We are the purchasing office of a state-owned group of conference and spa hotels, and we buy by open tender. Night shifts are short of staff, so we want a self-driving delivery robot with two drawers that takes small orders to guests' doors.

1. Volume: 150 a year for two years, with nothing promised after that.
2. Each drawer carries 10 kg and takes a box 270 mm wide, 220 mm deep and 160 mm high, lifted straight out. Goods lie between 350 and 950 mm above the floor.
3. Drawers open and shut by themselves, and each stays locked without power. A closing drawer pushes a hand with 60 N at most. The front of one open, loaded drawer takes 100 N pressed down.
4. With drawers shut it turns on the spot within a 600 mm circle. It is at most 1,100 mm high and, so that two people can lift it, 70 kg empty.
5. It travels at 1 m/s and runs 6 hours on a charge.
6. Fully loaded, it climbs ramps of 1 in 12, short wedges of 1 in 7 and sills of 10 mm, and stands on any of these slopes without power.
7. It sees feet and chair legs, stops short of stairs at 1 m/s, and has a stop button.
8. Our docks are installed: two contacts, one 22 mm above the other, centred 112 mm above the floor, with an infrared beacon at 54 mm. A full charge takes 6 hours at most.
9. House technicians change battery, wheel motor, drawer or any outer cover with hand tools.
10. It is wiped daily, and a drink spilt on the screen must not get inside.
11. Price: 9,000 euros each, tooling included.
12. The maker should have sheet metal, machining, plastics and assembly shops, with suppliers for castings, mouldings, extrusions, printed parts, coatings and electronics.

The designer's answer:

**What the floor asks for**

I budget 55 kg, but adding up the pieces gives about 61 kg, so I size everything for 61 kg empty and 81 kg loaded, or 795 N. A 1 in 12 ramp takes 795 × 0.083 = 66 N, and rolling on carpet perhaps 16 N more. A 1 in 7 wedge takes 112 + 16 = 128 N.

A round base with two driven wheels on its middle line turns almost within its own outline. Car-like steering would need room to manoeuvre at every door. The base is 516 mm across.

Two hub motors give 4.5 N m each on 150 mm wheels: 9 / 0.075 = 120 N continuous, and 320 N at their 12 N m peak. That covers the ramps steadily and the wedges briefly. At 153 rpm the robot does 1.2 m/s. Each motor has a 6 N m spring-applied brake, so without power they hold 12 / 0.075 = 160 N, against 112 N on a wedge.

**Grip under a changing load**

The usual layout presses each drive wheel down with a spring on guides. Set for 250 N in all, it still gives 250 N with 20 kg aboard, and a wedge then needs a friction of 0.51. Instead, each drive wheel shares a rocker with a rear castor. The pivot lies 80 mm behind the axle and in forward travel the castor touches the floor 178 mm behind it, so the tyre takes 98/178 = 55 % of what the pivot carries, at any payload. I estimate 309 N on both tyres when loaded, which brings the friction down to about 0.41.

The pivots are level with the axles, 75 mm up, so a push at the floor takes 75/178 = 0.42 of its own force off the tyres. On a climb, the weight that shifts back onto the pivots makes up for that. The rocker swings 7 degrees each way, between rubber stops. The wheel then rises 80 × sin 7° = 10 mm, to 160 mm, under a deck at 164 mm. A 165 mm wheel would touch that deck at rest.

The carrier and its pivot fork are milled aluminium, because bores and faces must agree. The arm that holds the castor is 8 mm laser-cut steel. Small hydraulic dampers calm the rocking. The front castors stand on pads under the chassis.

A 75 mm castor that meets a 10 mm sill needs a push of 25.5/27.5 = 0.93 of its load. Acetal cheeks beside each wheel start 4 mm above the floor and slope up at 15 degrees. The sill slides along them until 4 mm remain, and that takes 16.8/33.5 = 0.5 of the load.

The chassis is 8 mm steel, about 9.5 kg after its windows. Aluminium would save some 6 kg, but this low down weight helps against tipping. The battery hangs beneath it: 25.9 V × 20 Ah = 518 Wh, which at 80 W lasts 6.5 hours.

**A body cut in two so that the robot can see**

A scanner on the head would look over feet and chair legs. I put it in a 30 mm slot between 170 and 200 mm above the floor, so the whole upper body stands on four posts. At 8 mm thick and 240 mm out, each hides 1.9 degrees. All cables cross in one 30 mm hose just ahead of the rear post, which hides 8 degrees where it matters least.

A formed ring lines each face of the slot. In one piece it would come off only after the upper body is lifted from its posts. So each ring is sawn in two from front to back, through the holes for two posts and the hose, and slotted from each side post to the scanner's opening. Its screws lie 58 mm in from the edge, within reach of a bent hex key, and its halves draw out sideways.

For stairs, two distance sensors look out through the slot at the floor 0.6 m ahead of the front castors. Braking at 160 N / 81 kg = 2 m/s² from 1 m/s takes 0.25 m, plus 0.06 m for the delay. Four more look straight down.

The skirt floats on rubber mounts and presses a switching strip on the chassis. Ultrasonic pairs and a depth camera look ahead for what the slot misses.

**Drawers that push gently**

The cabinet is two 3 mm aluminium walls, two folded 4 mm shelves and four slotted uprights. In steel of the same thickness, walls and shelves would add about 10 kg and bring the robot to 71 kg, over the limit. Tabs on the shelves sit in slots in the walls and set the heights.

The bins run on 35 mm ball slides that open 245 mm. That leaves about 240 mm clear in front of the fascia and its camera pod, enough for the 220 mm box. Full-extension slides would bring the whole 316 mm bin out, but they put the load and a leaning hand over 70 mm further forward. The slides lie under a raised bin floor, which leaves about 177 mm of height above the screw heads.

A motor riding on the drawer would drag a cable with it. Mine is fixed to the shelf and drives a rack under the carriage. It gives 0.35 N m / 0.010 m = 35 N at about 105 mm/s, so a drawer opens in 2.3 s. The current limit stops it at 50 N. A spring-loaded bolt locks each drawer, and a solenoid draws it.

The bins are 1.5 mm aluminium with 2 mm fronts, welded and powder coated, so they wipe clean.

**Covers for three hundred robots**

Say an injection mould for a tall shell half costs 60,000 euros. Over 300 robots that is 200 euros on each cover. Five such moulds would take 1,000 of the 9,000 euros, so the price rules them out. Shell halves, side panels, hatch and slot rings are vacuum formed in ABS, with walls of 3 mm or 2 mm. Skirt and fascia curve one way only, so they are cut flat and bent hot. Small intricate pieces such as the light channels, sensor seats and screen frame are printed in nylon powder and need no tool. Lugs and ribs are bonded inside the larger covers on the bench and then screwed to the frame, so a damaged cover can be replaced.

Wheels, castors, slides, motors, scanner, tablet and computer are bought. The power board sits behind the left side panel and the wheel driver behind the right one. Computer and drawer board stand on a tray that comes down through the upper drawer's bay.

**Building it and opening it again**

The chassis gets forks, dampers, castors and rockers, then the deck, then the skirt from below. The cabinet is built on the bench and set on the posts. Shell halves close from the sides, the fascia comes from the front, and bins, hatch, battery and skirt door go in last.

With the rear castors turned straight, the battery slides out backward after four door screws and two strap screws. A bin comes off with two screws. A wheel motor needs four screws and a plug, with the robot raised on a stand.

**Against the brief**

- Volume: met; every process suits 150 a year and falls to the shops and suppliers you name.
- Box: met; the tighter bin gives 303 mm of width, about 240 mm clear depth and about 177 mm of height. Goods lie between 430 and 845 mm.
- 10 kg a drawer: met; with the drawer's own 3 kg, the slides carry 13 of their rated 20 kg.
- Opening and shutting: by motor; to be tested with 10 kg aboard. Closing force: set to 50 N, but a loaded drawer at 105 mm/s adds a knock, so the closing speed has to be worked out, then tested. Locking without power: met by the bolt's spring.
- 100 N on an open drawer: missed. I estimate 180 N before the robot rocks forward, but goods, drawer and hand together come to about 23 kg on slides rated at 20 kg. Stronger slides, rated for that load with the hand at the front, must replace them. Their size, and what it costs of the bin's spare height, have to be worked out, and the drawer then has to be tested. The controller lets both drawers out by 350 mm at most between them.
- Turning circle: met, 541 mm over the dock contacts. Height: met, 1,000 mm.
- Mass: about 61 kg by estimate; to be weighed.
- Speed: met, 1.2 m/s. Running time: 6.5 hours by calculation, only 8 % to spare on a budgeted 80 W; the average draw has to be worked out from a night's trips, and the time tested.
- Ramps and wedges: met on motor and brake force; grip to be tested, above all after reversing, when the castors swing round and the tyre's share falls to 38/118 = 32 %.
- Sills: to be tested. I estimate up to 160 N of push, which needs a friction of about 0.7 at the front castors and perhaps more at the rear ones; a polished floor may not give it. The controller must therefore be set to take sills at 0.7 m/s: that gives 81 × 0.7² / 2 = 20 J, and lifting the whole robot by 10 mm takes 8 J, which leaves 12 J for friction on the cheeks and for the knocks.
- Feet and chair legs: the scanner sees chair legs and shins, but from 170 mm up it misses toes, which are left to the skirt's ultrasonic pairs at 71 mm; to be tested. Stop button: met, on the rear hatch.
- Stairs: 0.31 m to stop at 1 m/s against 0.6 m of warning; to be tested. At 1.2 m/s on a slippery floor I estimate 0.62 m, which is too long, so polished floors need a 1 m/s limit, which the controller doesn't have yet. Close to a wall the far pair is muted and the robot creeps at 0.3 m/s.
- Dock: met, strips at 101 and 123 mm and the receiver at 54 mm. Charging at 6 A should take 4.5 hours; to be tested.
- Service: met for battery, wheel motor, bin, the larger covers and the two slot rings. Brow pod and screen frame are bonded to the fascia and changed with it.
- Wiping and spills: the screen's well is sealed by a bonded bezel and a gasket; to be tested, as are paint and ABS with your cleaning agents.
- Price: not costed; parts, labour and tooling have to be added up before release. Formed and hot-bent covers, laser-cut sheet and catalogue drives serve it.

Some weaknesses remain. Empty, the robot topples at about 90 N sideways at 0.9 m, since skids outside it would spoil the round base. About 50 N pushed back at the screen lifts the front castors. A leaning guest could tip it, so the base must grow toward the 600 mm circle, with wheels and castors further out and skids inside the skirt; the push it then bears, and the added mass, have to be worked out. None of these changes is in the model below yet, nor are the stronger slides; base, skirt and slides hold up its release. The skirt feels nothing taller than 158 mm, so it must stand out from the body, for a leg to press it first; how far has to be worked out with the new base. The rear castors clear it by only about 2 mm at full swing, so that fit needs checking on the first build.

design.py (build123d, millimetres) builds the pieces and their assembly, and ends with product, the parts list, where each made piece names the folder of its shop programs. Its other words: bodies: what moves as one, the first standing still; joins: how the copies of a body hold; joints: a tree, each at 0 in the pose drawn; after: joints that move first; holds_by: the pair that keeps a setting, or hand, or load; stops: copies that meet at the end of a range; couples: gears, screws, belts and cables; followers: pushed along until they touch; rolls: how it runs on the floor; cables: drawn only; order: each copy with the way it comes from, and how far; show: about six seconds of the product at work; along: threaded on before the wire is fixed; in_place: wound, tied or threaded where it sits; carries: the load of its use; yearly: how many are made in a year; spec: the ratings, loads, sizes and flows of such a product; drives: what moves each axis; tools: tool points with their payload. Part 1 of 5:

FILE: design.py
"""Hotel delivery robot: a round base on two hub motors, a waisted shell and two powered drawers. x points forward, y to its left."""
import functools
import math
from bisect import bisect
from itertools import accumulate

from build123d import *


# Skirt and lidar slot
BASE_R, SKIRT_Z, SKIRT_TOP, SKIN_T = 258, 31, 158, 3
RING_H, RING_T, SLOT_H = 12, 2, 30
RING_DRAFT, RING_BEND, RING_GAP = 2, 1, 0.6
POST_D, POST_R = 8, 240
WASHER_D, WASHER_T = 10, 1  # a steel washer at each end of a post spreads its load
DECK_TOP = SKIRT_TOP + RING_H - RING_T
SHELL_Z = SKIRT_TOP + 2 * RING_H + SLOT_H
RIM_T = 3
DOOR_HALF, DOOR_GAP, DOOR_SCREW_ANGLE, DOOR_POST_ANGLES = 21, 0.15, 18.5, (16, 27)  # degrees from the back
DOOR_POST_Z, DOOR_POST_H, DOOR_SCREW_PITCH = 74, 68, 44

# Body: height, back, half width at the crease, front
BODY_ROWS = [(190, -258, 257.6, 258), (212, -258, 257.6, 258), (240, -258, 257.6, 258), (280, -258, 257, 258), (340, -247, 252, 258), (430, -230, 241, 252), (560, -222, 236, 247),
             (700, -226, 240, 247), (800, -241, 248, 246), (860, -256, 255, 244), (905, -265, 254, 235), (950, -255, 243, 220), (1000, -206, 219, 206)]
CREASE_X, GLUE = 15, 0.15
SEAM = 0.4  # the shell is drawn in two halves that meet at the front and the back
FRONT_X, FLARE_Z, FLARE_R = 171, 422, 133
BROW_Z = 858  # the brow's bend starts just above the drawers' opening
LAND = (3.5, 0)  # a flat between two bends
CROWN_ARCS = [(40, 32), LAND, (112, 26), LAND, (330, 18), LAND, (870, 9), (170, 0)]  # radius and sweep, or length and 0, from the brow to the back
SCOOP_ARCS = [(FLARE_R, 32), LAND, (197, 21), (50, 0)]
PANEL_NOSE, PANEL_GAP = (149, 550), 0.6
PANEL_TOP_ARCS = [(1080, 4), (285, 39), (480, 15), (165, 35), (290, 14), (97, -17)]
PANEL_FOOT_ARCS = [(1920, -3), (280, -22), (91, -71), (205, -18), (520, 24)]
LIGHT_D, LIGHT_DEPTH, LIGHT_SECTIONS, SHELL_SETBACK, FASCIA_SETBACK, FASCIA_TILT = 7, 3, 160, 5.8, 3.65, 45
CHANNEL_LEG, CHANNEL_T, CHANNEL_PLAY, CHANNEL_GAP, LIGHT_LEAD_GAP = 12, 3, 0.5, 0.8, 6  # the shells' flange, which holds the light strip
OPENING_ROWS = [(383, 167), (470, 160), (560, 157), (700, 160), (854.5, 166)]  # height, half width
FAR = 320

# Screen, brow pod with its camera, and ultrasonic pairs
SCREEN_AT, SCREEN_TILT, SCREEN_L, SCREEN_W, SCREEN_DEEP = (-64, 0, 976.5), 8, 130, 212, 10
BEZEL_T, FRAME_W, FRAME_FLANGE = 1.5, 11, 20
TABLET_L, TABLET_W, TABLET_T, TABLET_PLAY = 150, 242, 9, 0.8  # its 9.6 inch display, 207 x 129, lies inside the window
CRADLE_T, PAD_T, PAD_SQUEEZE, GASKET_T, GASKET_SQUEEZE = 1.5, 3, 1, 2, 0.6
CRADLE_HOLES = [(x, y) for x in (-88, 88) for y in (-55, 55)]
POD_AT, POD_TILT, POD_SIZE, POD_FACE = (144, 0, 887), 33, (40, 82, 21), FRONT_X + 2
POD_RIM = 0.8  # in place of a feather edge
SONAR_PITCH, SLEEVE_D, SLEEVE_L, CAN_D, CAN_L, SLEEVE_GRIP = 31, 21, 10, 16, 18, 0.5
SKIRT_SONAR_Z, SKIRT_SONAR_ANGLES, SCOOP_SONAR_Z, CAMERA_Z = 71, (-60, 0, 60), 256, 873.5
SONAR_BOX, EAR_T, EAR_PITCH, SEAT_W, SEAT_H = (12, 56, 22), 2, 66, 76, 26

# Chassis and running gear: each drive wheel shares a rocker with a rear castor, so that its grip grows with the load
CHASSIS_Z, CHASSIS_T, CHASSIS_R, BAY_X, BAY_W = 120, 8, 246, -205, 112
SONAR_WINDOW_R, SONAR_WINDOW, TAIL_WINDOW_X, TAIL_WINDOW, SCREW_WINDOW_X, SCREW_WINDOW_D = 227, (22, 44), -171, (30, 90), -14, 14  # for leads, and for the rockers' swing
DECK_T, DECK_R, FLOOR_T, FLOOR_R = 4, 254, 4, 253
CHASSIS_TOP, DECK_Z, FLOOR_Z = CHASSIS_Z + CHASSIS_T, DECK_TOP - DECK_T, SHELL_Z - FLOOR_T
SPACER_D, SPACER_R, SPACER_ANGLES = 14, 236, (21, 78, 102, 132, 161)
LUG_R, LUG_W, LUG_H, LUG_FOOT, SKIRT_LUG_ANGLES, SHELL_LUG_ANGLES = 238, 20, 25, 4, (45, 120), (20, 70, 125)
MOUNT_D, MOUNT_H = 15, 15  # the skirt floats on four rubber mounts and is the bumper
EDGE_W, EDGE_HALF = 8.5, 166  # the switching strip that it presses, round the chassis to so many degrees each way
RING_SCREW_R, RING_SPACER = 200, 6  # a bent key reaches these screws through the lidar slot
WHEEL_D, WHEEL_W, TRACK, DRUM_D, BRAKE_D, BRAKE_H = 150, 44, 380, 124, 70, 10  # 6 inch hub motor, the largest that rocks under the slot
AXLE_D, AXLE_FLAT, AXLE_L = 16, 7, 78
PIVOT_X, PIVOT_Z, PIVOT_D, PIVOT_L, ROCK = -80, WHEEL_D / 2, 10, 50, 7  # level with the axle, so that pushing takes little load off the tyres; 7 degrees pass a ramp of 1 in 6
CARRIER_Y, CARRIER_W, CARRIER_TAIL, LEG_R, CORNER_R, BOSS_L, CAP_T, CAP_GAP = 130, 32, -112, 13, 7, 52, 10, 0.3
CAP_HOLES = [(x, y) for x in (-17, 17) for y in (-8, 8)]
BUSH_D, BUSH_L, BUSH_FLANGE, BUSH_WALL = 12, 12, 18, 1
FORK_L, FORK_SIDES, FORK_PLAY, FORK_BRIDGE, FORK_BEVEL, FORK_HOLE_YS, FORK_PITCH = 30, (-30, 33), 0.2, 8, 9, (-23.5, 25), 18
DOWEL_D, DOWEL_L = 4, 12
ARM_T, ARM_W, ARM_NECK, ARM_NOSE, ARM_HOLES = 8, 24, -102, 2, [(-106, -7), (-106, 7), (-10, 0)]
BUMPER_D, BUMPER_H, BUMPER_REACH = 20, 5, 51.6
DAMPER_D, DAMPER_PITCH, DAMPER_L, DAMPER_STROKE, DAMPER_IN, DAMPER_REACH, BUTTON_D, BUTTON_H, LOCK_NUT_H = 8, 1, 41, 8, 2, 30, 6.6, 3.5, 3  # one ahead of each pivot and one behind it; the stops end the swing before it bottoms
CASTOR_D, CASTOR_W, CASTOR_H, CASTOR_TRAIL, CASTOR_PLATE, CASTOR_PITCH = 75, 25, 100, 30, (67, 77, 2.5), (51.5, 61.5)
REAR_CASTOR, FRONT_CASTOR = (-148, 104), (160, 85)  # as far out as they can swivel inside the floating skirt
CHEEK_T, CHEEK_HEEL, CHEEK_NOSE, CHEEK_SLOPE, CHEEK_POST, CHEEK_POST_D = 5, (-13, 4), 50, 15, (19.3, -34.6), 12  # a runner each side of a castor's wheel lifts it up a sill
ARM_TOP = CASTOR_H + ARM_T

# Electrics: battery and sensors in the base, power board and wheel driver behind the side panels
BATTERY_SIZE, BATTERY_PLAY, BATTERY_SOCKET_Z, TRAY_T, TRAY_L, TRAY_FLANGE, TRAY_PITCH = (180, 125, 90), PAD_T - PAD_SQUEEZE, 70, 1.5, 164, 20, 130
STRAP_T, STRAP_W, STRAP_Z, STRAP_PITCH, BATTERY_PAD_ZS, TOP_PAD_X = 3, 30, 108, 16, (48, 92), 68
BATTERY_X = 3  # clear of the rear castors' swing
BATTERY_Z, TRAY_Y = CHASSIS_Z - BATTERY_PLAY - BATTERY_SIZE[2], BATTERY_SIZE[1] / 2 + BATTERY_PLAY + TRAY_T / 2
DRIVER_Z, DRIVER_SIZE, DRIVER_HOLES = 545, (97, 136, 31), [(x, y) for x in (-30, 30) for y in (-74, 74)]
BOARD_T, BOARD_EDGE, STANDOFF_H, PLUG_H, SOCKET_DEEP = 1.6, 5, 20, 4, 4
POWER_BOARD_Z, POWER_BOARD_SIZE = 588, (136, 140)
POWER_PLUGS = {"switch": (180, 50, 16), "battery": (180, 17.5, 24), "trunk": (180, 0, 14), "stop": (180, -13, 9), "dock": (180, -29, 13), "socket": (180, -45, 14), "driver": (0, 45, 15),
               "receiver": (-90, -30, 6), "rear cliff": (-90, -14, 9), "bumper": (-90, 24, 9), "right brake": (-90, 37, 9), "near cliff": (-90, 50, 9),
               "sonars": (90, -8, 9), "bus": (90, 8, 9), "stall": (90, 24, 9), "left brake": (90, 37, 9), "far cliff": (90, 50, 9)}  # the way it faces, its place on that edge, its depth
PEG_D, POWER_PEGS = 3, {"trunk": 7.15, "stop": 5.15, "right brake": 5.15, "left brake": 5.15}  # pegs of the Molex sockets, so far behind their mouths
DRIVER_PORTS, DRIVER_PORT_H = {"right motor": 50, "left motor": 29, "bus": 8, "stall": -13, "supply": -34}, 12  # along its lower end
LIDAR_D, LIDAR_H, LIDAR_DROP, LIDAR_PLATE, LIDAR_PLATE_T, LIDAR_PITCH, LIDAR_POST_PITCH = 70, 41, 8, 90, 3, 40, 74
CLIFF_SIZE, CLIFF_PITCH, CLIFF_LENS, CLIFF_R, CLIFF_ANGLE, REAR_CLIFF_AT = (16, 20, 12), 27, 6, 233, 12, (-240, 26)  # these four look straight down, outside the castors' sweep
FAR_CLIFF_R, FAR_CLIFF_ANGLE, FAR_CLIFF_DIP, FAR_CLIFF_UP, BEAM_SLOT = 136, 14, 20, 15, 12  # these two look out through the lidar slot, at the floor 0.6 m ahead of the castors
CLIFF_BRACKET_W, CLIFF_BRACKET_H, CLIFF_BRACKET_FOOT, CLIFF_FOOT_HOLES = 36, 24, 22, [(-15, -11), (-15, 11)]
BLOCK_Z, BLOCK_W, BLOCK_H, BLOCK_R, BLOCK_FLANGE, CONTACT_SIZE, CONTACT_PITCH, CONTACT_HOLES = 112, 76, 48, 4, 6, (5, 60, 10), 22, 40
LEDGE_T, LEDGE_X, TERMINAL_SLEEVE, SPRING_WASHER_T = 10, -232, (7, 4.3, 14), 0.9
RECEIVER_Z, SWITCH_AT, SOCKET_AT, SWITCH_D, SOCKET_D = 54, (30, 440), (-30, 440), 20, 12
SLOT_WAY_X, SLOT_WAY_D, TRUNK_X, GROMMET_D, BUNDLE_R, CABLE_BEND = -214, 30, -172, 32, 9, 3.3
WHEEL_LEAD_D, MOTOR_SOCKET_AT, MOTOR_SOCKET_D, MOTOR_SOCKET_H, MOTOR_PLUG_L = 6, (80, 100), 20, 14, 32  # each hub motor is plugged in under the chassis
LANE_X, LANE_PITCH, LANE_JOG, LOOM_Y = 84, 4.5, 24, 120  # leads run down beside the power board and turn in under the wall
CORE_D = 3.6  # a single core of 2.5 mm2

# Upper frame
SHELF_Z, DRAWER_PITCH, SHELF_T, SHELF_FRONT, SHELF_BACK, SHELF_FLANGE = 382.5, 235, 4, 165, -200, 28
BRIDGE_TOP, BRIDGE_R, BRIDGE_X = SHELF_Z + 2 * DRAWER_PITCH + 1, 238, -5
BRIDGE_Z = BRIDGE_TOP - SHELF_T
WALL_Y, WALL_T, WALL_Z, WALL_TOP, WALL_BACK, WALL_FRONT, WALL_SCREW_Z = 167, 3, 352, BRIDGE_Z - 1, -135, 160, 835
FLANGE_ENDS, SHELF_TABS, TAB_PLAY = (-112, 135), ((-129, -117), (140, 152)), 0.25  # tabs in the walls' slots set each shelf's height
UPRIGHT, UPRIGHT_X, GROOVE, GROOVE_LIP = 20, 100, 6.2, 1.8  # 20 x 20 profile with a 6 mm slot
UPRIGHT_Y, UPRIGHT_PLAY, SHELF_SCREW_Z = WALL_Y + WALL_T + UPRIGHT / 2, 1, -19
RIB_ZS, RIB_L, RIB_PITCH, RIB_NOTCH, NOSE_RIB_ENDS, NOSE_RIB_X = (450, 720), 144, 128, (112, 32), (122, 156), 136
JAMB_ZS, JAMB_L, JAMB_T, JAMB_BACK, JAMB_SCREW_X, JAMB_PITCH = (510, 730), 130, 4, 143, 154, 100
HEAD_LUGS, HEAD_LUG_Y = ((90, 890), (-90, 932)), 203  # x and top of each
PROP_T, CROWN_PROP_Y, CROWN_PROP_SPAN, CROWN_PROP_XS, SCOOP_PROP_Y, SCOOP_PROP_X = 10, 150, (-120, 100), (-95, 70), 125, 148
HATCH_HALF, RAIL_HALF, RAIL_T, RAIL_PAD_Y, TOP_RAIL_X, LOW_RAIL_X = 85, 97, 4, 55, -225, -192
HATCH_SCREWS, SHELL_SCREWS = [(y, z) for z in (368, 872) for y in (-55, 55)], [(y, z) for y in (-30, 30) for z in (342, 902)]
VENT_ZS, VENT_L, VENT_W, STOP_BUTTON_AT, RELEASE_AT = (806, 818, 830, 842), 100, 6, (45, 750), (-45, 750)
STOP_HOLE, RELEASE_D, RELEASE_HOLE = 22.3, 16, 16.2  # panel holes of IEC 60947-5-1
HEAD_WINDOW, HEAD_TRAY_T, HEAD_TRAY_LAP, HEAD_TRAY_XS = (-147, 116, -118, 118), 3, 14, (-135, -15, 105)
COMPUTER_POST, BOARD_POST = (4, 7.1, 8), (3, 4.2, 12)  # clinch standoffs: thread, shank and length
COMPUTER_X, COMPUTER_SIZE, COMPUTER_HOLES = 55, (110, 160, 42), [(x, y) for x in (-35, 35) for y in (-87, 87)]
COMPUTER_PORTS, PORT_Z = {"right speaker": -66, "tablet": -42, "lidar": -18, "supply": 4, "bus": 24, "camera": 44, "left speaker": 66}, 28
DRAWER_BOARD_X, DRAWER_BOARD_SIZE = -98, (90, 150)
DRAWER_PLUGS = {"supply": (-22, 0), "lower": (-37, -42), "upper": (-37, 42), "sonar": (38, -45), "computer": (38, COMPUTER_PORTS["supply"]), "light": (38, 50)}
SPEAKER_AT, SPEAKER_W, SPEAKER_PITCH = (-176, 72), 52, 42

# Drawers, measured from the top of their shelf and as shut
DRAWER_OUT, DRAWER_TRAVEL = (151, 78), 245
FRONT_T, FRONT_Z, FRONT_GAP, FRONT_R = 2, 3.5, 1.5, 2
FRONT_H = DRAWER_PITCH - 3
BIN_T, BIN_Z, BIN_H, BIN_BACK, BIN_HALVES, BIN_LEANS = 1.5, 5, 222, -149, (158, 154), (-1.3, 1.8)
SLIDE_L, SLIDE_H, SLIDE_T, SLIDE_X, SLIDE_Y, SLIDE_Z, SLIDE_HOLES, FOOT_HOLES = 350, 35, 10, -12, 90, 22, (-125, 0, 125), (-150, 0, 150)
BRACKET_T, BRACKET_FOOT, NUT_EDGE, STRIKER_T, STOP_T, STOP_FOOT = 2, 20, 7, 3, 4, 16
SHIM_T, BOLT_PLAY = 1, 1
CARRIAGE_Z, CARRIAGE_T, CARRIAGE_FRONT, BIN_SCREW_AT, BIN_PIN_AT = 43, 3, 160, (128, 84), (55, 60)
CARRIAGE_TOP = CARRIAGE_Z + CARRIAGE_T
MODULE, PINION_TEETH, BACKLASH, PINION_W, HUB_D, HUB_L, PINION_X, PINION_Z = 1, 20, 0.1, 8, 14, 7, 135, 14
PITCH_R = MODULE * PINION_TEETH / 2
RACK_W, RACK_ENDS, RACK_HOLES = 10, (-125, 150), (-105, 10, 125)
GUARD_ENDS, GUARD_SIDES, GUARD_WALL, GUARD_GAP, GUARD_HOLES = (117, 164), (-14, 8.5), 2, 1, [(157, -8), (157, 2.5)]
MOTOR_Y, MOTOR_D, MOTOR_L, MOTOR_OFFSET, MOTOR_RING, SHAFT_D, SHAFT_FLAT, MOTOR_FOOT_HOLES = 11, 37, 66, 7, 31, 6, 2.5, [(-21, 13), (21, 13)]
STRIKER_Y, STRIKER_BACK, STRIKER_L, STRIKER_HOLES = -45, -150, 44, [(-138, -31), (-116, -31)]
BUFFER_D, BUFFER_L, BUFFER_Z, STOP_HOLES = 10, 6, 24, [(14, -7), (14, 7)]
SENSOR_IN, SENSOR_GAP, SENSOR_PITCH = 4, 8, 24
LATCH_X, LATCH_Y, LATCH_PITCH, BOLT_Z, BOLT_SIZE, BOLT_THROW = -120, -68, 36, 12, (10, 8), 8
BOLT_BEVEL, KNOB_D, KNOB_Y, KNOB_TOP = (8, 7), 8, -6, 30
JUNCTION_AT, JUNCTION_PITCH = (-105, 25), 44
SEAL_L, SEAL_T = 300, 4.5  # against dust and rattle along a front's top edge, which squeezes it by 0.5, less than the bolt's play

CLEAR = {3: 3.4, 4: 4.5, 5: 5.5, 6: 6.6, 8: 9}  # clearance holes
PITCH = {3: 0.5, 4: 0.7, 5: 0.8, 6: 1.0, 8: 1.25}
LEAD_IN = 0.4  # chamfer on posts and bores
SINK = {3: 6.72, 4: 8.96}  # ISO 10642 heads
PILOT, TAPPER_L, INSERT_D, INSERT_L, CLINCH_HOLE = 3.3, 13, 5, 8, 5.4  # for 4.2 mm tapping screws, M4 inserts and M4 clinch nuts
SMALL_PILOT, SMALL_TAPPER_L = 2.3, 9.5  # for 2.9 mm tapping screws
UP, DOWN = (Align.CENTER, Align.CENTER, Align.MIN), (Align.CENTER, Align.CENTER, Align.MAX)
SIDES = (-1, 1)
ORIGIN, FLIP = Pos(0, 0, 0), Rot(180, 0, 0)
HALF_TURNS = [Rot(0, 0, 180), ORIGIN]  # right, left


# ---------------------------------------------------------------- patterns
def polar(radius, angles):
    return [(radius * math.cos(math.radians(a)), radius * math.sin(math.radians(a))) for a in angles]


def both_ways(angles):
    return [side * a for side in SIDES for a in angles]


def grid(length, width, x=0.0, y=0.0):
    return [(x + a * length / 2, y + b * width / 2) for a in SIDES for b in SIDES]


def shifted(points, x=0.0, y=0.0):
    return [(a + x, b + y) for a, b in points]


def board_holes(size, x=0.0):
    return grid(size[0] - 2 * BOARD_EDGE, size[1] - 2 * BOARD_EDGE, x)


def facing(point, way):
    return Location(Plane(point, z_dir=way))


def in_plan(frames, points=((0, 0),)):
    """Where points of several frames lie, seen from above."""
    return [tuple((frame * Pos(point)).position)[:2] for frame in frames for point in points]


def power_socket(name):
    """A socket's mouth on the power board's edge; x points out of it."""
    way, along, _ = POWER_PLUGS[name]
    x, y = (round(v) for v in polar(1, [way])[0])
    return Pos(x * POWER_BOARD_SIZE[0] / 2 or along, y * POWER_BOARD_SIZE[1] / 2 or along) * Rot(0, 0, way)


SPACER_HOLES = polar(SPACER_R, both_ways(SPACER_ANGLES))
FORKS = [Pos(PIVOT_X, side * CARRIER_Y, 0) * turn for side, turn in zip(SIDES, HALF_TURNS)]
FORK_HOLES, FORK_DOWELS = [(side * FORK_PITCH / 2, y) for y in FORK_HOLE_YS for side in SIDES], [(0, y) for y in FORK_HOLE_YS]
BUMPER_AXES, DAMPER_AXES = ([(PIVOT_X + way * reach, side * y) for side in SIDES for way, y in zip(SIDES, (REAR_CASTOR[1], CARRIER_Y))] for reach in (BUMPER_REACH, DAMPER_REACH))
NEAR_CLIFFS = [Rot(0, 0, side * CLIFF_ANGLE) * Pos(CLIFF_R, 0, CHASSIS_Z) * FLIP for side in SIDES]
LEDGE_Z = BLOCK_Z - BLOCK_H / 2 - BLOCK_FLANGE
REAR_CLIFFS = [Pos(REAR_CLIFF_AT[0], side * REAR_CLIFF_AT[1], LEDGE_Z) * Rot(0, 180, 0) for side in SIDES]
CLIFF_BRACKETS = [Rot(0, 0, side * FAR_CLIFF_ANGLE) * Pos(FAR_CLIFF_R, 0, SHELL_Z) for side in SIDES]
CLIFF_SEAT = Rot(0, 90 + FAR_CLIFF_DIP, 0) * Pos(-FAR_CLIFF_UP, 0, 0)
CLIFF_HOLES = [(0, side * CLIFF_PITCH / 2) for side in SIDES]
MOTOR_SOCKET_HOLES = [(MOTOR_SOCKET_AT[0], side * MOTOR_SOCKET_AT[1]) for side in SIDES]
EAR_HOLES = [(side * EAR_PITCH / 2, 0) for side in SIDES]
POWER_UNIT, DRIVER_UNIT = (Location(Plane((0, side * (WALL_Y + WALL_T), z), (0, 0, 1), (0, side, 0))) for side, z in ((1, POWER_BOARD_Z), (-1, DRIVER_Z)))
UNIT_HOLES = [([(y, z + x) for x, y in holes], d) for holes, z, d in ((board_holes(POWER_BOARD_SIZE), POWER_BOARD_Z, 3), (DRIVER_HOLES, DRIVER_Z, 4))]
MOUNT_HOLES = polar(LUG_R, both_ways(SKIRT_LUG_ANGLES))
POST_HOLES = polar(POST_R, range(0, 360, 90))
RING_HOLES = polar(RING_SCREW_R, range(45, 360, 90))
CASTOR_AXES = [(x, side * y) for x, y in (REAR_CASTOR, FRONT_CASTOR) for side in SIDES]
REAR_CASTOR_HOLES, FRONT_CASTOR_HOLES = ([hole for axis in pair for hole in grid(*CASTOR_PITCH, *axis)] for pair in (CASTOR_AXES[:2], CASTOR_AXES[2:]))
TRAY_HOLES = grid(TRAY_PITCH, 2 * (TRAY_Y + TRAY_FLANGE * 0.6))
STRAP_HOLES = [(BAY_X, side * STRAP_PITCH / 2, CHASSIS_Z + CHASSIS_T / 2) for side in SIDES]
UPRIGHT_HOLES = grid(2 * UPRIGHT_X, 2 * UPRIGHT_Y)
SPEAKER_AXES = [(SPEAKER_AT[0], side * SPEAKER_AT[1]) for side in SIDES]
SPEAKER_HOLES = [hole for x, y in SPEAKER_AXES for hole in grid(SPEAKER_PITCH, SPEAKER_PITCH, x, y)]
CROWN_PROP_HOLES = [(x, side * CROWN_PROP_Y) for side in SIDES for x in CROWN_PROP_XS]
HEAD_LUG_HOLES = [(x, side * HEAD_LUG_Y) for side in SIDES for x, _ in HEAD_LUGS]
TOP_RAIL_HOLES, LOW_RAIL_HOLES = ([(x, side * RAIL_PAD_Y) for side in SIDES] for x in (TOP_RAIL_X, LOW_RAIL_X))
SCOOP_PROP_HOLES = [(SCOOP_PROP_X, side * SCOOP_PROP_Y) for side in SIDES]
RIB_HOLES = [(side * RIB_PITCH / 2, z) for z in RIB_ZS for side in SIDES] + [(NOSE_RIB_X, PANEL_NOSE[1])]
JAMB_HOLES = [(JAMB_SCREW_X, side * JAMB_PITCH / 2) for side in SIDES]
HEAD_TRAY_HOLES = [(x, side * (HEAD_WINDOW[3] + HEAD_TRAY_LAP / 2)) for side in SIDES for x in HEAD_TRAY_XS]
COMPUTER_POST_HOLES, BOARD_POST_HOLES = shifted(COMPUTER_HOLES, COMPUTER_X), board_holes(DRAWER_BOARD_SIZE, DRAWER_BOARD_X)
SLIDE_FOOT_Y = SLIDE_Y + BRACKET_FOOT - NUT_EDGE
STOP_XS = (STRIKER_BACK - BUFFER_L, STRIKER_BACK + STRIKER_L + DRAWER_TRAVEL + BUFFER_L)
SENSOR_XS = (STRIKER_BACK + SENSOR_IN, STRIKER_BACK + STRIKER_L + DRAWER_TRAVEL - SENSOR_IN)
SLIDE_FOOT_HOLES, DRIVE_FOOT_HOLES = [(SLIDE_X + x, side * SLIDE_FOOT_Y) for side in SIDES for x in FOOT_HOLES], shifted(MOTOR_FOOT_HOLES, PINION_X, MOTOR_Y)
SHELF_FOOT_HOLES = SLIDE_FOOT_HOLES + [(x + way * a, STRIKER_Y + b) for x, way in zip(STOP_XS, SIDES) for a, b in STOP_HOLES]
SENSOR_HOLES = [(x, STRIKER_Y + side * SENSOR_PITCH / 2) for x in SENSOR_XS for side in SIDES]
LATCH_HOLES = [(LATCH_X + side * LATCH_PITCH / 2, LATCH_Y) for side in SIDES]
JUNCTION_HOLES = [(JUNCTION_AT[0], JUNCTION_AT[1] + side * JUNCTION_PITCH / 2) for side in SIDES]
MOTOR_HOLES = shifted(polar(MOTOR_RING / 2, (30, 150, 210, 330)), 0, PINION_Z + MOTOR_OFFSET)
SCREEN = Pos(SCREEN_AT) * Rot(0, SCREEN_TILT, 0)
TABLET_Z = GASKET_SQUEEZE - GASKET_T - SCREEN_DEEP
CRADLE_Z = TABLET_Z - TABLET_T - PAD_T + PAD_SQUEEZE


# ---------------------------------------------------------------- the body's form
@functools.cache
def row_bends(column):
    """Curvature, at each row, of the fair curve through one column of the rows."""
    z, size = [row[0] for row in BODY_ROWS], [row[column] for row in BODY_ROWS]
    bends = [0.0] * len(z)
    for _ in range(40):
        for k in range(1, len(z) - 1):
            below, above = z[k] - z[k - 1], z[k + 1] - z[k]
            kink = (size[k + 1] - size[k]) / above - (size[k] - size[k - 1]) / below
            bends[k] = (6 * kink - below * bends[k - 1] - above * bends[k + 1]) / (2 * (below + above))
    return bends


def row_value(column, z):
    k = min(max(bisect([row[0] for row in BODY_ROWS], z) - 1, 0), len(BODY_ROWS) - 2)
    low, high, bends = BODY_ROWS[k], BODY_ROWS[k + 1], row_bends(column)
    step = high[0] - low[0]
    t = (z - low[0]) / step
    return (1 - t) * low[column] + t * high[column] + step ** 2 / 6 * (((1 - t) ** 3 - (1 - t)) * bends[k] + (t ** 3 - t) * bends[k + 1])


def plan(z, depth=0.0):
    """Back, half width and front of the body at a height, so far under its surface."""
    return [row_value(c, z) + way * depth * math.hypot(1, row_value(c, z + 0.5) - row_value(c, z - 0.5)) for c, way in ((1, 1), (2, -1), (3, -1))]


def plan_arc(x, z, depth=0.0):
    """Centre and radius of the plan's arc on that side of the crease."""
    back, half, front = plan(z, depth)
    end = (front if x > CREASE_X else back) - CREASE_X
    radius = (end ** 2 + half ** 2) / (2 * abs(end))
    return CREASE_X + end - math.copysign(radius, end), radius


def half_width(x, z, depth=0.0):
    centre, radius = plan_arc(x, z, depth)
    return math.sqrt(max(radius ** 2 - (x - centre) ** 2, 0))


def on_back(y, z, depth=0.0):
    """A place on the body's back, its z axis square to the surface, so far under it."""
    def point(y, z):
        centre, radius = plan_arc(-FAR, z)
        return Vector(centre - math.sqrt(radius ** 2 - y ** 2), y, z)
    normal = (point(y, z + 1) - point(y, z - 1)).cross(point(y + 1, z) - point(y - 1, z)).normalized()
    return facing(point(y, z) - normal * depth, normal)


def heights(low, high):
    count = max(round((high - low) / 27), 4)
    return [low + (high - low) * k / count for k in range(count + 1)]


@functools.cache
def body(depth, low, high):
    """The body between two heights, so far under its surface."""
    sections = []
    for z in heights(low, high):
        back, half, front = plan(z, depth)
        right, left = (CREASE_X, -half, z), (CREASE_X, half, z)
        sections.append(Wire([Edge.make_three_point_arc(right, (front, 0, z), left), Edge.make_three_point_arc(left, (back, 0, z), right)]))
    return Solid.make_loft(sections)


def hollow_loft(arcs_at, low, high, outer, inner):
    """A wall lofted between two depths under the surface; arcs_at gives the arcs of one face at a height."""
    sections = []
    for z in heights(low, high):
        outside, inside = arcs_at(z, outer), arcs_at(z, inner)
        edges = [*(Edge.make_three_point_arc(*arc) for arc in outside), Edge.make_line(outside[-1][-1], inside[-1][-1]),
                 *(Edge.make_three_point_arc(*arc[::-1]) for arc in inside[::-1]), Edge.make_line(inside[0][0], outside[0][0])]
        sections.append(Wire(edges))
    return Solid.make_loft(sections)


@functools.cache
def right_wall():
    def arcs_at(z, depth):
        back, half, front = plan(z, depth)
        point = lambda x: (x, -half_width(x, z, depth), z)
        crease = (CREASE_X, -half, z)
        return [((back, 0, z), point(0.7 * back), crease), (crease, point(0.7 * front), (front, 0, z))]
    return hollow_loft(arcs_at, BODY_ROWS[0][0], BODY_ROWS[-1][0], 0, SKIN_T)


def back_wall(half, low, high, outer, inner):
    def arcs_at(z, depth):
        centre, radius = plan_arc(-FAR, z, depth)
        x = centre - math.sqrt(radius ** 2 - half ** 2)
        return [((x, -half, z), (centre - radius, 0, z), (x, half, z))]
    return hollow_loft(arcs_at, low, high, outer, inner)


def arc_chain(start, heading, arcs, left=0.0, steps=2):
    """Points on tangent arcs and lines in the side view, so far to their left."""
    place, chain = Pos(start) * Rot(0, 0, heading), []
    for size, sweep in arcs:
        centre = Pos(0, math.copysign(size, sweep))
        onward = lambda share: centre * Rot(0, 0, sweep * share) * centre.inverse() if sweep else Pos(size * share, 0)
        chain.append([tuple((place * onward(k / steps) * Pos(0, left)).position)[:2] for k in range(steps + 1)])
        place = place * onward(1)
    return chain


def profile_arcs(depth=0.0, steps=2):
    return arc_chain((FRONT_X, BROW_Z), 90, CROWN_ARCS, depth, steps), arc_chain((FRONT_X, FLARE_Z), -90, SCOOP_ARCS, -depth, steps)


def panel_arcs(inset=0.0, steps=2):
    return arc_chain(PANEL_NOSE, 90, PANEL_TOP_ARCS, inset, steps), arc_chain(PANEL_NOSE, -90, PANEL_FOOT_ARCS, -inset, steps)


def side_line(upper, lower):
    """Both chains of a side view, and the straight front between them."""
    for start, middle, end in upper + lower:
        if math.dist(start, middle) + math.dist(middle, end) - math.dist(start, end) > 1e-6:
            ThreePointArc(start, middle, end)
        else:
            Line(start, end)
    if math.dist(upper[0][0], lower[0][0]) > 0.01:
        Line(upper[0][0], lower[0][0])


def side_region(upper, lower, low=None):
    top, foot = upper[-1][-1], lower[-1][-1]
    with BuildSketch() as region:
        with BuildLine():
            side_line(upper, lower)
            Polyline(top, (-FAR, top[1]), *([(-FAR, low), (foot[0], low)] if low else [(-FAR, foot[1])]), foot)
        make_face()
    return region.sketch


def profile(depth=0.0):
    """The side view under crown, front and scoop."""
    return side_region(*profile_arcs(depth), low=SHELL_Z)


def strung(upper, lower, step=2.0):
    """Both chains of a side view as one row of close points, from the top's back end to the bottom's end."""
    corners = [p for arc in upper[::-1] for p in arc[::-1]] + [p for arc in lower for p in arc]
    points = corners[:1]
    for a, b in zip(corners, corners[1:]):
        count = math.ceil(math.dist(a, b) / step - 1e-6)
        points += [(a[0] + (b[0] - a[0]) * k / count, a[1] + (b[1] - a[1]) * k / count) for k in range(1, count + 1)]
    return points


@functools.cache
def light_line(count=80):
    """Even stations along the right half of the light line, back to front: its middle, and the fascia's normal there."""
    row = strung(*profile_arcs(LIGHT_DEPTH, 200), step=0.2)
    fine = [(Vector(x, -half_width(x, z, LIGHT_DEPTH), z), Vector(z - b, 0, a - x).normalized()) for (x, z), (a, b) in zip(row, row[1:])]
    inside = [k for k, (point, _) in enumerate(fine) if point.Y < 0]
    fine = fine[inside[0] - 1:inside[-1] + 2]
    run = [0, *accumulate((b[0] - a[0]).length for a, b in zip(fine, fine[1:]))]
    stations = []
    for k in range(count + 1):
        along = run[-1] * k / count
        i = min(bisect(run, along), len(run) - 1) - 1
        stations.append((fine[i][0] + (fine[i + 1][0] - fine[i][0]) * ((along - run[i]) / (run[i + 1] - run[i])), fine[i][1]))
    return stations


def round_the_loop(points):
    return points + [Vector(p.X, -p.Y, p.Z) for p in points[-2:0:-1]]


def fascia_edge():
    """The edge of the fascia's inner face, along which the light strip runs."""
    stations = light_line()
    loop = round_the_loop([point for point, _ in stations])
    edge = []
    for k, (point, normal) in enumerate(stations):
        inward = normal.cross(loop[k + 1] - loop[k - 1]).normalized()
        edge.append(point + inward * FASCIA_SETBACK)
    return round_the_loop(edge)


def opening(inset=0.0):
    """The drawers' opening from the front; its sides follow the light line."""
    with BuildSketch() as outline:
        with BuildLine():
            for side in SIDES:
                Spline(*[(side * (half - inset), z) for z, half in OPENING_ROWS])
            for z, half in (OPENING_ROWS[0], OPENING_ROWS[-1]):
                Line((inset - half, z), (half - inset, z))
        make_face()
    return outline.sketch


def between(a0, a1, b0, b1):
    """A rectangle by its edges."""
    with BuildSketch() as outline:
        with Locations(((a0 + a1) / 2, (b0 + b1) / 2)):
            Rectangle(abs(a1 - a0), abs(b1 - b0))
    return outline.sketch


def folded(points, thickness, radius):
    """The section of a sheet that is folded square along a middle line, with that inside radius."""
    ways = [(Vector(b) - Vector(a)).normalized() for a, b in zip(points, points[1:])]
    normals = [Vector(-way.Y, way.X) for way in ways]
    shifts = [normals[0], *(a + b for a, b in zip(normals, normals[1:])), normals[-1]]
    faces = {side: [Vector(p) + shift * (side * thickness / 2) for p, shift in zip(points, shifts)] for side in SIDES}
    with BuildSketch() as section:
        Polygon(*[(p.X, p.Y) for p in faces[-1] + faces[1][::-1]], align=None)
        for k, (a, b) in enumerate(zip(ways, ways[1:]), 1):
            inner = 1 if a.cross(b).Z > 0 else -1
            fillet(section.vertices().sort_by_distance(faces[-inner][k])[0], radius + thickness)
            fillet(section.vertices().sort_by_distance(faces[inner][k])[0], radius)
    return section.sketch


def drill(points, d, z=0.0, depth=None):
    """Holes down from a height, through all or to a depth."""
    with Locations(*[(x, y, z) for x, y in points]):
        if depth:
            Cylinder(d / 2, depth, align=DOWN, mode=Mode.SUBTRACT)
        else:
            Hole(d / 2)


def countersink(points, d, z):
    with Locations(*[(x, y, z) for x, y in points]):
        CounterSinkHole(CLEAR[d] / 2, SINK[d] / 2, counter_sink_angle=90)


def blind_hole(places, d, depth, drilled=None, drilled_depth=None):
    """Holes into faces; a tapped one runs on at its core size to the drill's point."""
    with Locations(*places):
        Cylinder(d / 2, 2 * depth, mode=Mode.SUBTRACT)
        if drilled:
            Cylinder(drilled / 2, drilled_depth, align=DOWN, mode=Mode.SUBTRACT)
            with Locations((0, 0, -drilled_depth)):
                Cone(0, drilled / 2, 0.3 * drilled, align=DOWN, mode=Mode.SUBTRACT)


def tap_depths(d, thread):
    """Thread length, tap drill and drilled depth."""
    return thread, d - PITCH[d], thread + 3 * PITCH[d]


def mirrored(part):
    with BuildPart() as left:
        add(part)
        mirror(about=Plane.XZ, mode=Mode.REPLACE)
    return left.part


# ---------------------------------------------------------------- covers
@functools.cache
def make_right_shell():
    with BuildPart() as shell:
        with BuildSketch(Plane.XZ.offset(SEAM / 2)):
            add(profile(SHELL_SETBACK))
            add(side_region(*panel_arcs()), mode=Mode.SUBTRACT)
        extrude(amount=FAR)
        add(right_wall(), mode=Mode.INTERSECT)
        blind_hole([facing((BASE_R, -SONAR_PITCH / 2, SCOOP_SONAR_Z), (1, 0, 0))], SLEEVE_D - SLEEVE_GRIP, 8)
        blind_hole([on_back(y, z) for y, z in SHELL_SCREWS if y < 0], CLEAR[4], 5)
    return shell.part


def make_left_shell():
    return mirrored(make_right_shell())


@functools.cache
def make_right_panel():
    with BuildPart() as panel:
        with BuildSketch(Plane.XZ.offset(HATCH_HALF + PANEL_GAP)):
            add(side_region(*panel_arcs(PANEL_GAP)))
        extrude(amount=FAR)
        add(right_wall(), mode=Mode.INTERSECT)
    return panel.part


def make_left_panel():
    return mirrored(make_right_panel())


HATCH_TOP, HATCH_FOOT = (chain[-1][-1][1] for chain in panel_arcs(PANEL_GAP))
HATCH_INLETS = [(SWITCH_AT, SWITCH_D + 0.2), (SOCKET_AT, SOCKET_D + 0.2)]


def make_hatch():
    with BuildPart() as hatch:
        add(back_wall(HATCH_HALF, HATCH_FOOT, HATCH_TOP, 0, SKIN_T))
        with BuildSketch(Plane.YZ):
            with Locations(*[(0, z) for z in VENT_ZS]):
                SlotOverall(VENT_L, VENT_W)  # let warm air and the speakers' sound out
        extrude(amount=-FAR, mode=Mode.SUBTRACT)
        blind_hole([on_back(y, z) for y, z in HATCH_SCREWS], CLEAR[4], 5)
        blind_hole([on_back(*STOP_BUTTON_AT)], STOP_HOLE, 6)
        blind_hole([on_back(*RELEASE_AT)], RELEASE_HOLE, 6)
        for at, d in HATCH_INLETS:
            blind_hole([on_back(*at)], d, 6)
    return hatch.part


FASCIA_PLANE = Plane(Rot(0, FASCIA_TILT, 0))
BROW_HOLE = SLEEVE_D + 0.5
FRAME_L, FRAME_WIDTH = SCREEN_L + 2 * FRAME_W, SCREEN_W + 2 * FRAME_W
LENSES = [facing((POD_FACE, side * SONAR_PITCH / 2, CAMERA_Z), (1, 0, 0)) for side in SIDES]

def fascia_face():
    """The inner face of the crown, of the jambs beside the drawers, and of the scoop."""
    with BuildLine(Plane.XZ.offset(FAR)) as section:
        side_line(*profile_arcs(SKIN_T))
    with BuildPart() as outline:
        with BuildSketch(FASCIA_PLANE):
            with BuildLine():
                Spline(*[tuple(FASCIA_PLANE.to_local_coords(p))[:2] for p in fascia_edge()], periodic=True)
            make_face()
        extrude(amount=3 * FAR, dir=FASCIA_PLANE.z_dir)
        with BuildSketch(Plane.YZ.offset(FRONT_X)):
            add(opening())
        extrude(amount=10, both=True, mode=Mode.SUBTRACT)
        with BuildSketch(Plane(SCREEN)):
            Rectangle(FRAME_L + SEAM, FRAME_WIDTH + SEAM)
        extrude(amount=2 * SCREEN_DEEP, both=True, mode=Mode.SUBTRACT)
    return Shell((Shell.extrude(section.wire(), (0, 2 * FAR, 0)) & outline.part).faces())


def make_fascia():
    face = fascia_face()
    outward = face.faces().sort_by(Axis.Z)[-1].normal_at().Z
    with BuildPart() as fascia:
        add(Solid.thicken(face, math.copysign(SKIN_T, outward)))
        blind_hole(LENSES, BROW_HOLE, 25)
    return fascia.part


def make_light_strip():
    """One length, laid from the back round the loop; its ends meet there."""
    loop = round_the_loop([point for point, _ in light_line()])
    with BuildPart() as strip:
        with BuildLine():
            path = Spline(*loop, periodic=True)
        gap = SEAM / path.length
        for k in range(LIGHT_SECTIONS + 1):
            share = gap + (1 - 2 * gap) * k / LIGHT_SECTIONS
            point, way = path @ share, path % share
            with BuildSketch(Plane(point, way.cross(FASCIA_PLANE.z_dir), way)):
                Circle(LIGHT_D / 2)
        loft()
    return strip.part


def channel_section(k, shift):
    """Across the light line at a station: a lip under the fascia, a groove round the strip, and a leg on the shell's inner face."""
    stations = light_line(LIGHT_SECTIONS)
    loop, (middle, normal) = round_the_loop([point for point, _ in stations]), stations[k]
    inward = normal.cross(loop[k + 1] - loop[k - 1]).normalized()
    plane, groove = Plane(middle + normal.cross(-inward) * shift, inward, normal.cross(inward)), LIGHT_D / 2 + GLUE

    def on_shell(radius, angle=100):
        """The angle from the lip at which the leg lies, so far from the strip."""
        for _ in range(2):
            x, y, _ = plane.to_local_coords(right_wall().closest_points(plane.from_local_coords(polar(radius, [angle - 15])[0]))[0])
            angle = math.degrees(math.atan2(y, x))
        return angle - math.degrees(GLUE / radius)

    beside_drawers = OPENING_ROWS[0][0] < middle.Z < FRONT_Z + SHELF_Z + 2 * DRAWER_PITCH + CHANNEL_LEG
    lip = min(CHANNEL_LEG, -middle.Y - WALL_Y - CHANNEL_PLAY) if beside_drawers else CHANNEL_LEG
    first, last, leg = math.degrees(math.asin(CHANNEL_PLAY / groove)), on_shell(groove), on_shell(CHANNEL_LEG)
    arc, (tip,), (back,) = polar(groove, (last, (first + last) / 2, first)), polar(CHANNEL_LEG, [leg]), polar(CHANNEL_T, [leg - 90])
    with BuildSketch(plane) as section:
        with BuildLine():
            ThreePointArc(*arc)
            Polyline(arc[-1], (lip, CHANNEL_PLAY), (lip, CHANNEL_PLAY + CHANNEL_T), *shifted([tip], *back), tip, arc[0])
        make_face()
    return section.sketch


def channel_place(k, side=-1):
    """A length of channel is drawn lying on its ends and its middle."""
    first, middle, last = (Vector(point.X, -side * point.Y, point.Z) for point, _ in light_line(8)[2 * k:2 * k + 3])
    return Location(Plane(first, last - first, (middle - first).cross(last - first) * side))


@functools.cache
def light_channel(k):
    """A quarter of the flange that is bonded inside the right shell's rim. The strip is taped into its groove, and the fascia laps loose over its lip."""
    first, last = k * LIGHT_SECTIONS // 4, (k + 1) * LIGHT_SECTIONS // 4
    shifts = {first: (CHANNEL_GAP if k else LIGHT_LEAD_GAP) / 2, last: -CHANNEL_GAP / 2}
    with BuildPart() as channel:
        loft([channel_place(k).inverse() * channel_section(station, shifts.get(station, 0)) for station in range(first, last + 1)])
    return channel.part


def make_right_crown_channel():
    return light_channel(0)


def make_left_crown_channel():
    return mirrored(light_channel(0))


def make_right_brow_channel():
    return light_channel(1)


def make_left_brow_channel():
    return mirrored(light_channel(1))


def make_right_jamb_channel():
    return light_channel(2)


def make_left_jamb_channel():
    return mirrored(light_channel(2))


def make_right_scoop_channel():
    return light_channel(3)


def make_left_scoop_channel():
    return mirrored(light_channel(3))


def make_brow_pod():
    with BuildPart() as dome:
        Sphere(1, rotation=(0, 0, 180))
        scale(by=POD_SIZE)
    with BuildPart() as pod:
        with Locations(Pos(POD_AT) * Rot(0, POD_TILT, 0)):
            add(dome.part)
        split(bisect_by=Plane.YZ.offset(POD_FACE), keep=Keep.BOTTOM)
        with BuildSketch(Plane.XZ):
            add(profile(-POD_RIM))
        extrude(amount=FAR, both=True, mode=Mode.SUBTRACT)
        for face in [face for face in pod.faces() if face.geom_type in (GeomType.CYLINDER, GeomType.PLANE) and face.normal_at().X < 0]:
            extrude(face, amount=2 * POD_RIM, dir=(-1, 0, -1))
        with BuildSketch(Plane.XZ):
            add(profile(-0.05))
        extrude(amount=FAR, both=True, mode=Mode.SUBTRACT)
        blind_hole(LENSES, SLEEVE_D - SLEEVE_GRIP, 25)
    return pod.part


def make_screen_frame():
    flange_z = BEZEL_T - SCREEN_DEEP
    with BuildPart() as flange:
        with BuildSketch(Plane(SCREEN).offset(flange_z)):
            RectangleRounded(FRAME_L + 2 * FRAME_FLANGE, FRAME_WIDTH + FRAME_FLANGE, 6)
        extrude(amount=SCREEN_DEEP)
        with BuildSketch(Plane.XZ):
            add(profile(SKIN_T + GLUE))
        extrude(amount=FAR, both=True, mode=Mode.INTERSECT)
    with BuildPart() as frame:
        with BuildSketch(Plane(SCREEN).offset(flange_z)):
            Rectangle(FRAME_L, FRAME_WIDTH)
        extrude(amount=2 * SCREEN_DEEP)
        with BuildSketch(Plane.XZ):
            add(profile())
        extrude(amount=FAR, both=True, mode=Mode.INTERSECT)
        add(flange.part)
        with BuildSketch(Plane(SCREEN).offset(CRADLE_Z)):
            with Locations(*CRADLE_HOLES):
                Circle(5.5)
        extrude(amount=flange_z - CRADLE_Z)
        with BuildSketch(Plane(SCREEN)):
            Rectangle(SCREEN_L + 2 * BEZEL_T + SEAM, SCREEN_W + 2 * BEZEL_T + SEAM)
        extrude(amount=2 * SCREEN_DEEP, both=True, mode=Mode.SUBTRACT)
        blind_hole([SCREEN * Pos(x, y, CRADLE_Z) for x, y in CRADLE_HOLES], PILOT, TAPPER_L - 0.5)
    return frame.part


def make_screen_bezel():
    """Bonded into the frame all round, so that the well holds a spill."""
    pocket = (TABLET_L + 2 * TABLET_PLAY, TABLET_W + 2 * TABLET_PLAY)
    outside = [size + 2 * BEZEL_T for size in pocket]
    with BuildPart() as bezel:
        with BuildSketch(Plane(SCREEN).offset(-SCREEN_DEEP)):
            Rectangle(SCREEN_L + 2 * BEZEL_T, SCREEN_W + 2 * BEZEL_T)
        extrude(amount=2 * SCREEN_DEEP)
        with BuildSketch(Plane.XZ):
            add(profile())
        extrude(amount=FAR, both=True, mode=Mode.INTERSECT)
        with BuildSketch(Plane(SCREEN).offset(-SCREEN_DEEP)):
            RectangleRounded(*outside, 6.5)
        extrude(amount=BEZEL_T)
        with BuildSketch(Plane(SCREEN).offset(-SCREEN_DEEP)):  # a kerb that locates the tablet, open at its socket
            RectangleRounded(*outside, 6.5)
            RectangleRounded(*pocket, 5, mode=Mode.SUBTRACT)
            add(between(-10, 10, -FAR, 0), mode=Mode.SUBTRACT)
        extrude(amount=-4)
        with BuildSketch(Plane(SCREEN)):
            Rectangle(SCREEN_L, SCREEN_W)
        extrude(amount=2 * SCREEN_DEEP, both=True, mode=Mode.SUBTRACT)
    return bezel.part


def make_screen_gasket():
    """Closed-cell foam between the bezel and the tablet's glass."""
    with BuildPart() as gasket:
        with BuildSketch():
            RectangleRounded(TABLET_L - 4, TABLET_W - 14, 5)
            RectangleRounded(SCREEN_L + 2, SCREEN_W + 2, 1, mode=Mode.SUBTRACT)
        extrude(amount=GASKET_T)
    return gasket.part


def make_tablet_cradle():
    with BuildPart() as cradle:
        with BuildSketch():
            RectangleRounded(FRAME_L + 2 * FRAME_FLANGE, 130, 6)
            RectangleRounded(110, 70, 10, mode=Mode.SUBTRACT)
        extrude(amount=CRADLE_T)
        drill(CRADLE_HOLES, CLEAR[4])
    return cradle.part


def make_tablet_pad():
    with BuildPart() as pad:
        with BuildSketch():
            RectangleRounded(140, 120, 6)
            RectangleRounded(110, 70, 10, mode=Mode.SUBTRACT)
        extrude(amount=PAD_T)
    return pad.part


RING_CUTOUTS = [([(0, 0)], LIDAR_D + 6), (POST_HOLES[::2], WASHER_D + 0.5), ([(SLOT_WAY_X, 0)], SLOT_WAY_D + 0.5)]


def make_right_slot_ring():
    """Half a shallow dish; its flat face lines the lidar slot. A slot lets it pass the side post when it is drawn out sideways."""
    lean, edge = RING_H * math.tan(math.radians(RING_DRAFT)), RING_T - RING_H + RING_GAP
    with BuildPart() as ring:
        with BuildSketch(Plane.XZ) as section:
            Polygon((0, 0), (0, RING_T), (BASE_R - lean, RING_T), (BASE_R, edge), (BASE_R - RING_T, edge), (BASE_R - lean - RING_T + 0.07, 0), align=None)
            fillet(section.vertices().sort_by_distance((BASE_R, RING_T))[0], RING_T + RING_BEND)
            fillet(section.vertices().sort_by_distance((BASE_R - lean - RING_T, 0))[0], RING_BEND)
        revolve(axis=Axis.Z)
        for points, d in RING_CUTOUTS:
            drill(points, d)
        drill(RING_HOLES, CLEAR[3])
        extrude(slots([POST_HOLES[1::2]], WASHER_D + 0.5), RING_T, mode=Mode.SUBTRACT)
        split(bisect_by=Plane.XZ.offset(RING_GAP))
    return ring.part


def make_left_slot_ring():
    return mirrored(make_right_slot_ring())


def beam_slots(low, high):
    """Where the beams of the far cliff sensors cross a plate between two heights."""
    lens, dip = (CLIFF_BRACKETS[1] * CLIFF_SEAT).position, math.radians(FAR_CLIFF_DIP)
    spread = (BEAM_SLOT - CLIFF_LENS / 2) / 2 / math.sin(dip)
    near, far = (round(math.hypot(lens.X, lens.Y) + (lens.Z - z) / math.tan(dip) + way * spread) for z, way in ((high, -1), (low, 1)))
    return [polar(near, [angle]) + polar(far, [angle]) for angle in both_ways([FAR_CLIFF_ANGLE])]


def slots(ends, width):
    with BuildSketch() as outline:
        for start, end in ends:
            SlotCenterPoint((Vector(start) + Vector(end)) / 2, end, width)
    return outline.sketch


RING_SLOTS = beam_slots(FLOOR_Z - RING_SPACER - RING_T, FLOOR_Z - RING_SPACER)


def make_left_upper_ring():
    """The right half of the same dish, turned over under the body."""
    with BuildPart() as ring:
        add(make_right_slot_ring())
        extrude(slots(RING_SLOTS, BEAM_SLOT), RING_T, mode=Mode.SUBTRACT)
    return ring.part


def make_right_upper_ring():
    return mirrored(make_left_upper_ring())


SKIRT_ARC, DOOR_ARC = (DOOR_HALF - 180, 360 - 2 * DOOR_HALF), (180 - DOOR_HALF + DOOR_GAP, 2 * (DOOR_HALF - DOOR_GAP))  # start and sweep
SKIRT_HOLES = [(a + side * math.degrees(math.asin(SONAR_PITCH / 2 / (BASE_R - SKIN_T / 2))), SKIRT_SONAR_Z, SLEEVE_D - SLEEVE_GRIP) for a in SKIRT_SONAR_ANGLES for side in SIDES]
DOOR_SCREWS = [(180 - side * DOOR_SCREW_ANGLE, DOOR_POST_Z + way * DOOR_SCREW_PITCH / 2) for side in SIDES for way in SIDES]
DOOR_HOLES = [(180, RECEIVER_Z, SOCKET_D + 0.4), *[(angle, z, CLEAR[4]) for angle, z in DOOR_SCREWS]]
DOOR_WINDOW = (BLOCK_W + 1.2, BLOCK_H + 0.6)


def on_skirt(angle, z, radius=BASE_R):
    return Rot(0, 0, angle) * Pos(radius, 0, z) * Rot(0, 90, 0)


def skirt_wall(start, sweep, holes):
    with BuildPart() as wall:
        with BuildSketch(Plane.XZ.rotated((0, 0, start))):
            add(between(BASE_R - SKIN_T, BASE_R, SKIRT_Z, SKIRT_TOP))
        revolve(axis=Axis.Z, revolution_arc=sweep)
        for angle, z, d in holes:
            blind_hole([on_skirt(angle, z)], d, 6)
    return wall.part


def make_skirt():
    return skirt_wall(*SKIRT_ARC, SKIRT_HOLES)


def make_skirt_door():
    """Behind it lie the battery and its plug."""
    with BuildPart() as door:
        add(skirt_wall(*DOOR_ARC, DOOR_HOLES))
        with BuildSketch(Plane.YZ):
            with Locations((0, BLOCK_Z)):
                RectangleRounded(*DOOR_WINDOW, BLOCK_R)
        extrude(amount=-FAR, mode=Mode.SUBTRACT)
    return door.part


def make_door_post():
    """Bonded inside an end of the skirt; the door lies on its other half."""
    face = BASE_R - SKIN_T - GLUE
    screws = [on_skirt(180 - DOOR_SCREW_ANGLE, side * DOOR_SCREW_PITCH / 2, face) for side in SIDES]
    with BuildPart() as post:
        with BuildSketch(Plane.XZ.rotated((0, 0, 180 - DOOR_POST_ANGLES[1]))):
            add(between(face - RAIL_T, face, -DOOR_POST_H / 2, DOOR_POST_H / 2))
        revolve(axis=Axis.Z, revolution_arc=DOOR_POST_ANGLES[1] - DOOR_POST_ANGLES[0])
        with Locations(*[screw * Pos(0, 0, -RAIL_T / 2) for screw in screws]):
            Cylinder(INSERT_D, INSERT_L + 1, align=DOWN)
        blind_hole(screws, INSERT_D, INSERT_L + 1.5)
    return post.part


def edge_trim(start, sweep):
    inner = BASE_R - SKIN_T
    with BuildPart() as rim:
        with BuildSketch(Plane.XZ.rotated((0, 0, start))):
            Polygon((inner - 2, -RIM_T), (BASE_R - 1.5, -RIM_T), (BASE_R - 0.3, -1.5), (BASE_R - 0.3, 0), (inner, 0), (inner, 6), (inner - 2, 6), align=None)
        revolve(axis=Axis.Z, revolution_arc=sweep)
    return rim.part


def make_skirt_rim():
    return edge_trim(*SKIRT_ARC)


def make_door_rim():
    return edge_trim(*DOOR_ARC)


def make_sensor_sleeve():
    with BuildPart() as sleeve:
        Cylinder(SLEEVE_D / 2, SLEEVE_L, align=DOWN)
        Hole((CAN_D - SLEEVE_GRIP) / 2)
    return sleeve.part


def sensor_seat(inside):
    """Bonded behind a cover, up to its inside. The sensor is screwed to its flat back, and both sleeves stop on a shoulder."""
    back = Plane.YZ.offset(-CAN_L)
    with BuildPart() as seat:
        with BuildSketch(back):
            RectangleRounded(SEAT_W, SEAT_H, 4)
            with GridLocations(SONAR_PITCH, 1, 2, 1):
                Circle((CAN_D + 0.5) / 2, mode=Mode.SUBTRACT)
            with Locations(*EAR_HOLES):
                Circle(SMALL_PILOT / 2, mode=Mode.SUBTRACT)
        extrude(amount=CAN_L)
        add(inside, mode=Mode.INTERSECT)
        blind_hole([facing((0, side * SONAR_PITCH / 2, 0), (1, 0, 0)) for side in SIDES], BROW_HOLE, SLEEVE_L)
    return seat.part


SONAR_R, CAMERA = BASE_R - 0.2, Pos(POD_FACE + 0.2, 0, CAMERA_Z)


def make_sonar_seat():
    with BuildPart() as inside:
        with Locations((-SONAR_R, 0, 0)):
            Cylinder(BASE_R - SKIN_T - GLUE, 2 * SEAT_H, rotation=(0, 0, 180))
    return sensor_seat(inside.part)


def make_camera_seat():
    with BuildPart() as inside:
        with BuildSketch(Plane.XZ):
            with Locations((-CAMERA.position.X, -CAMERA_Z)):
                add(profile(SKIN_T + GLUE))
        extrude(amount=SEAT_W, both=True)
    return sensor_seat(inside.part)


# ---------------------------------------------------------------- what holds the covers
# Lugs, ribs, props and jamb rails are bonded to their cover in a jig, on the bench; each cover is then screwed to the frame by them, from inside.
LUG_CORNER = round(math.sqrt((BASE_R - SKIN_T) ** 2 - (LUG_W / 2) ** 2) - 0.05, 1)


def make_cover_lug():
    """A length of angle, bonded inside the skirt or a shell half."""
    with BuildPart() as lug:
        with BuildSketch(Plane.XZ):
            add(between(0, LUG_H, 0, LUG_FOOT))
            add(between(0, LUG_FOOT, 0, LUG_H))
        extrude(amount=LUG_W / 2, both=True)
        drill([(LUG_CORNER - LUG_R, 0)], CLEAR[4])
    return lug.part


def head_lug_place(k, side=-1):
    """On its screw, with x square to the shell."""
    x, top = HEAD_LUGS[k]
    centre, _ = plan_arc(x, (BRIDGE_TOP + top) / 2)
    return Pos(x, side * HEAD_LUG_Y, BRIDGE_TOP) * Rot(0, 0, side * round(math.degrees(math.atan2(HEAD_LUG_Y, x - centre))))


def head_lug(k):
    height, plane = HEAD_LUGS[k][1] - BRIDGE_TOP, Plane(head_lug_place(k))

    def to_wall(z):
        centre, radius = plan_arc(HEAD_LUGS[k][0], BRIDGE_TOP + z, SKIN_T + GLUE)
        middle = plane.to_local_coords(Vector(centre, 0, 0))
        return middle.X + math.sqrt(radius ** 2 - middle.Y ** 2), z

    with BuildPart() as lug:
        with BuildSketch(Plane.XZ):
            with BuildLine():
                Spline(*[to_wall(height * step / 4) for step in range(5)])
                Polyline(to_wall(height), (to_wall(height)[0] - 12, height), (-8, 18), (-8, 0), to_wall(0))
            make_face()
        extrude(amount=PROP_T / 2, both=True, dir=(0, 1, 0))
        blind_hole([FLIP], PILOT, 1, PILOT, TAPPER_L)
    return lug.part


def make_front_lug():
    return head_lug(0)


def make_back_lug():
    return head_lug(1)


def rib_edge(z, x):
    return x, -min(half_width(x, z + side * PROP_T / 2, SKIN_T) for side in SIDES)
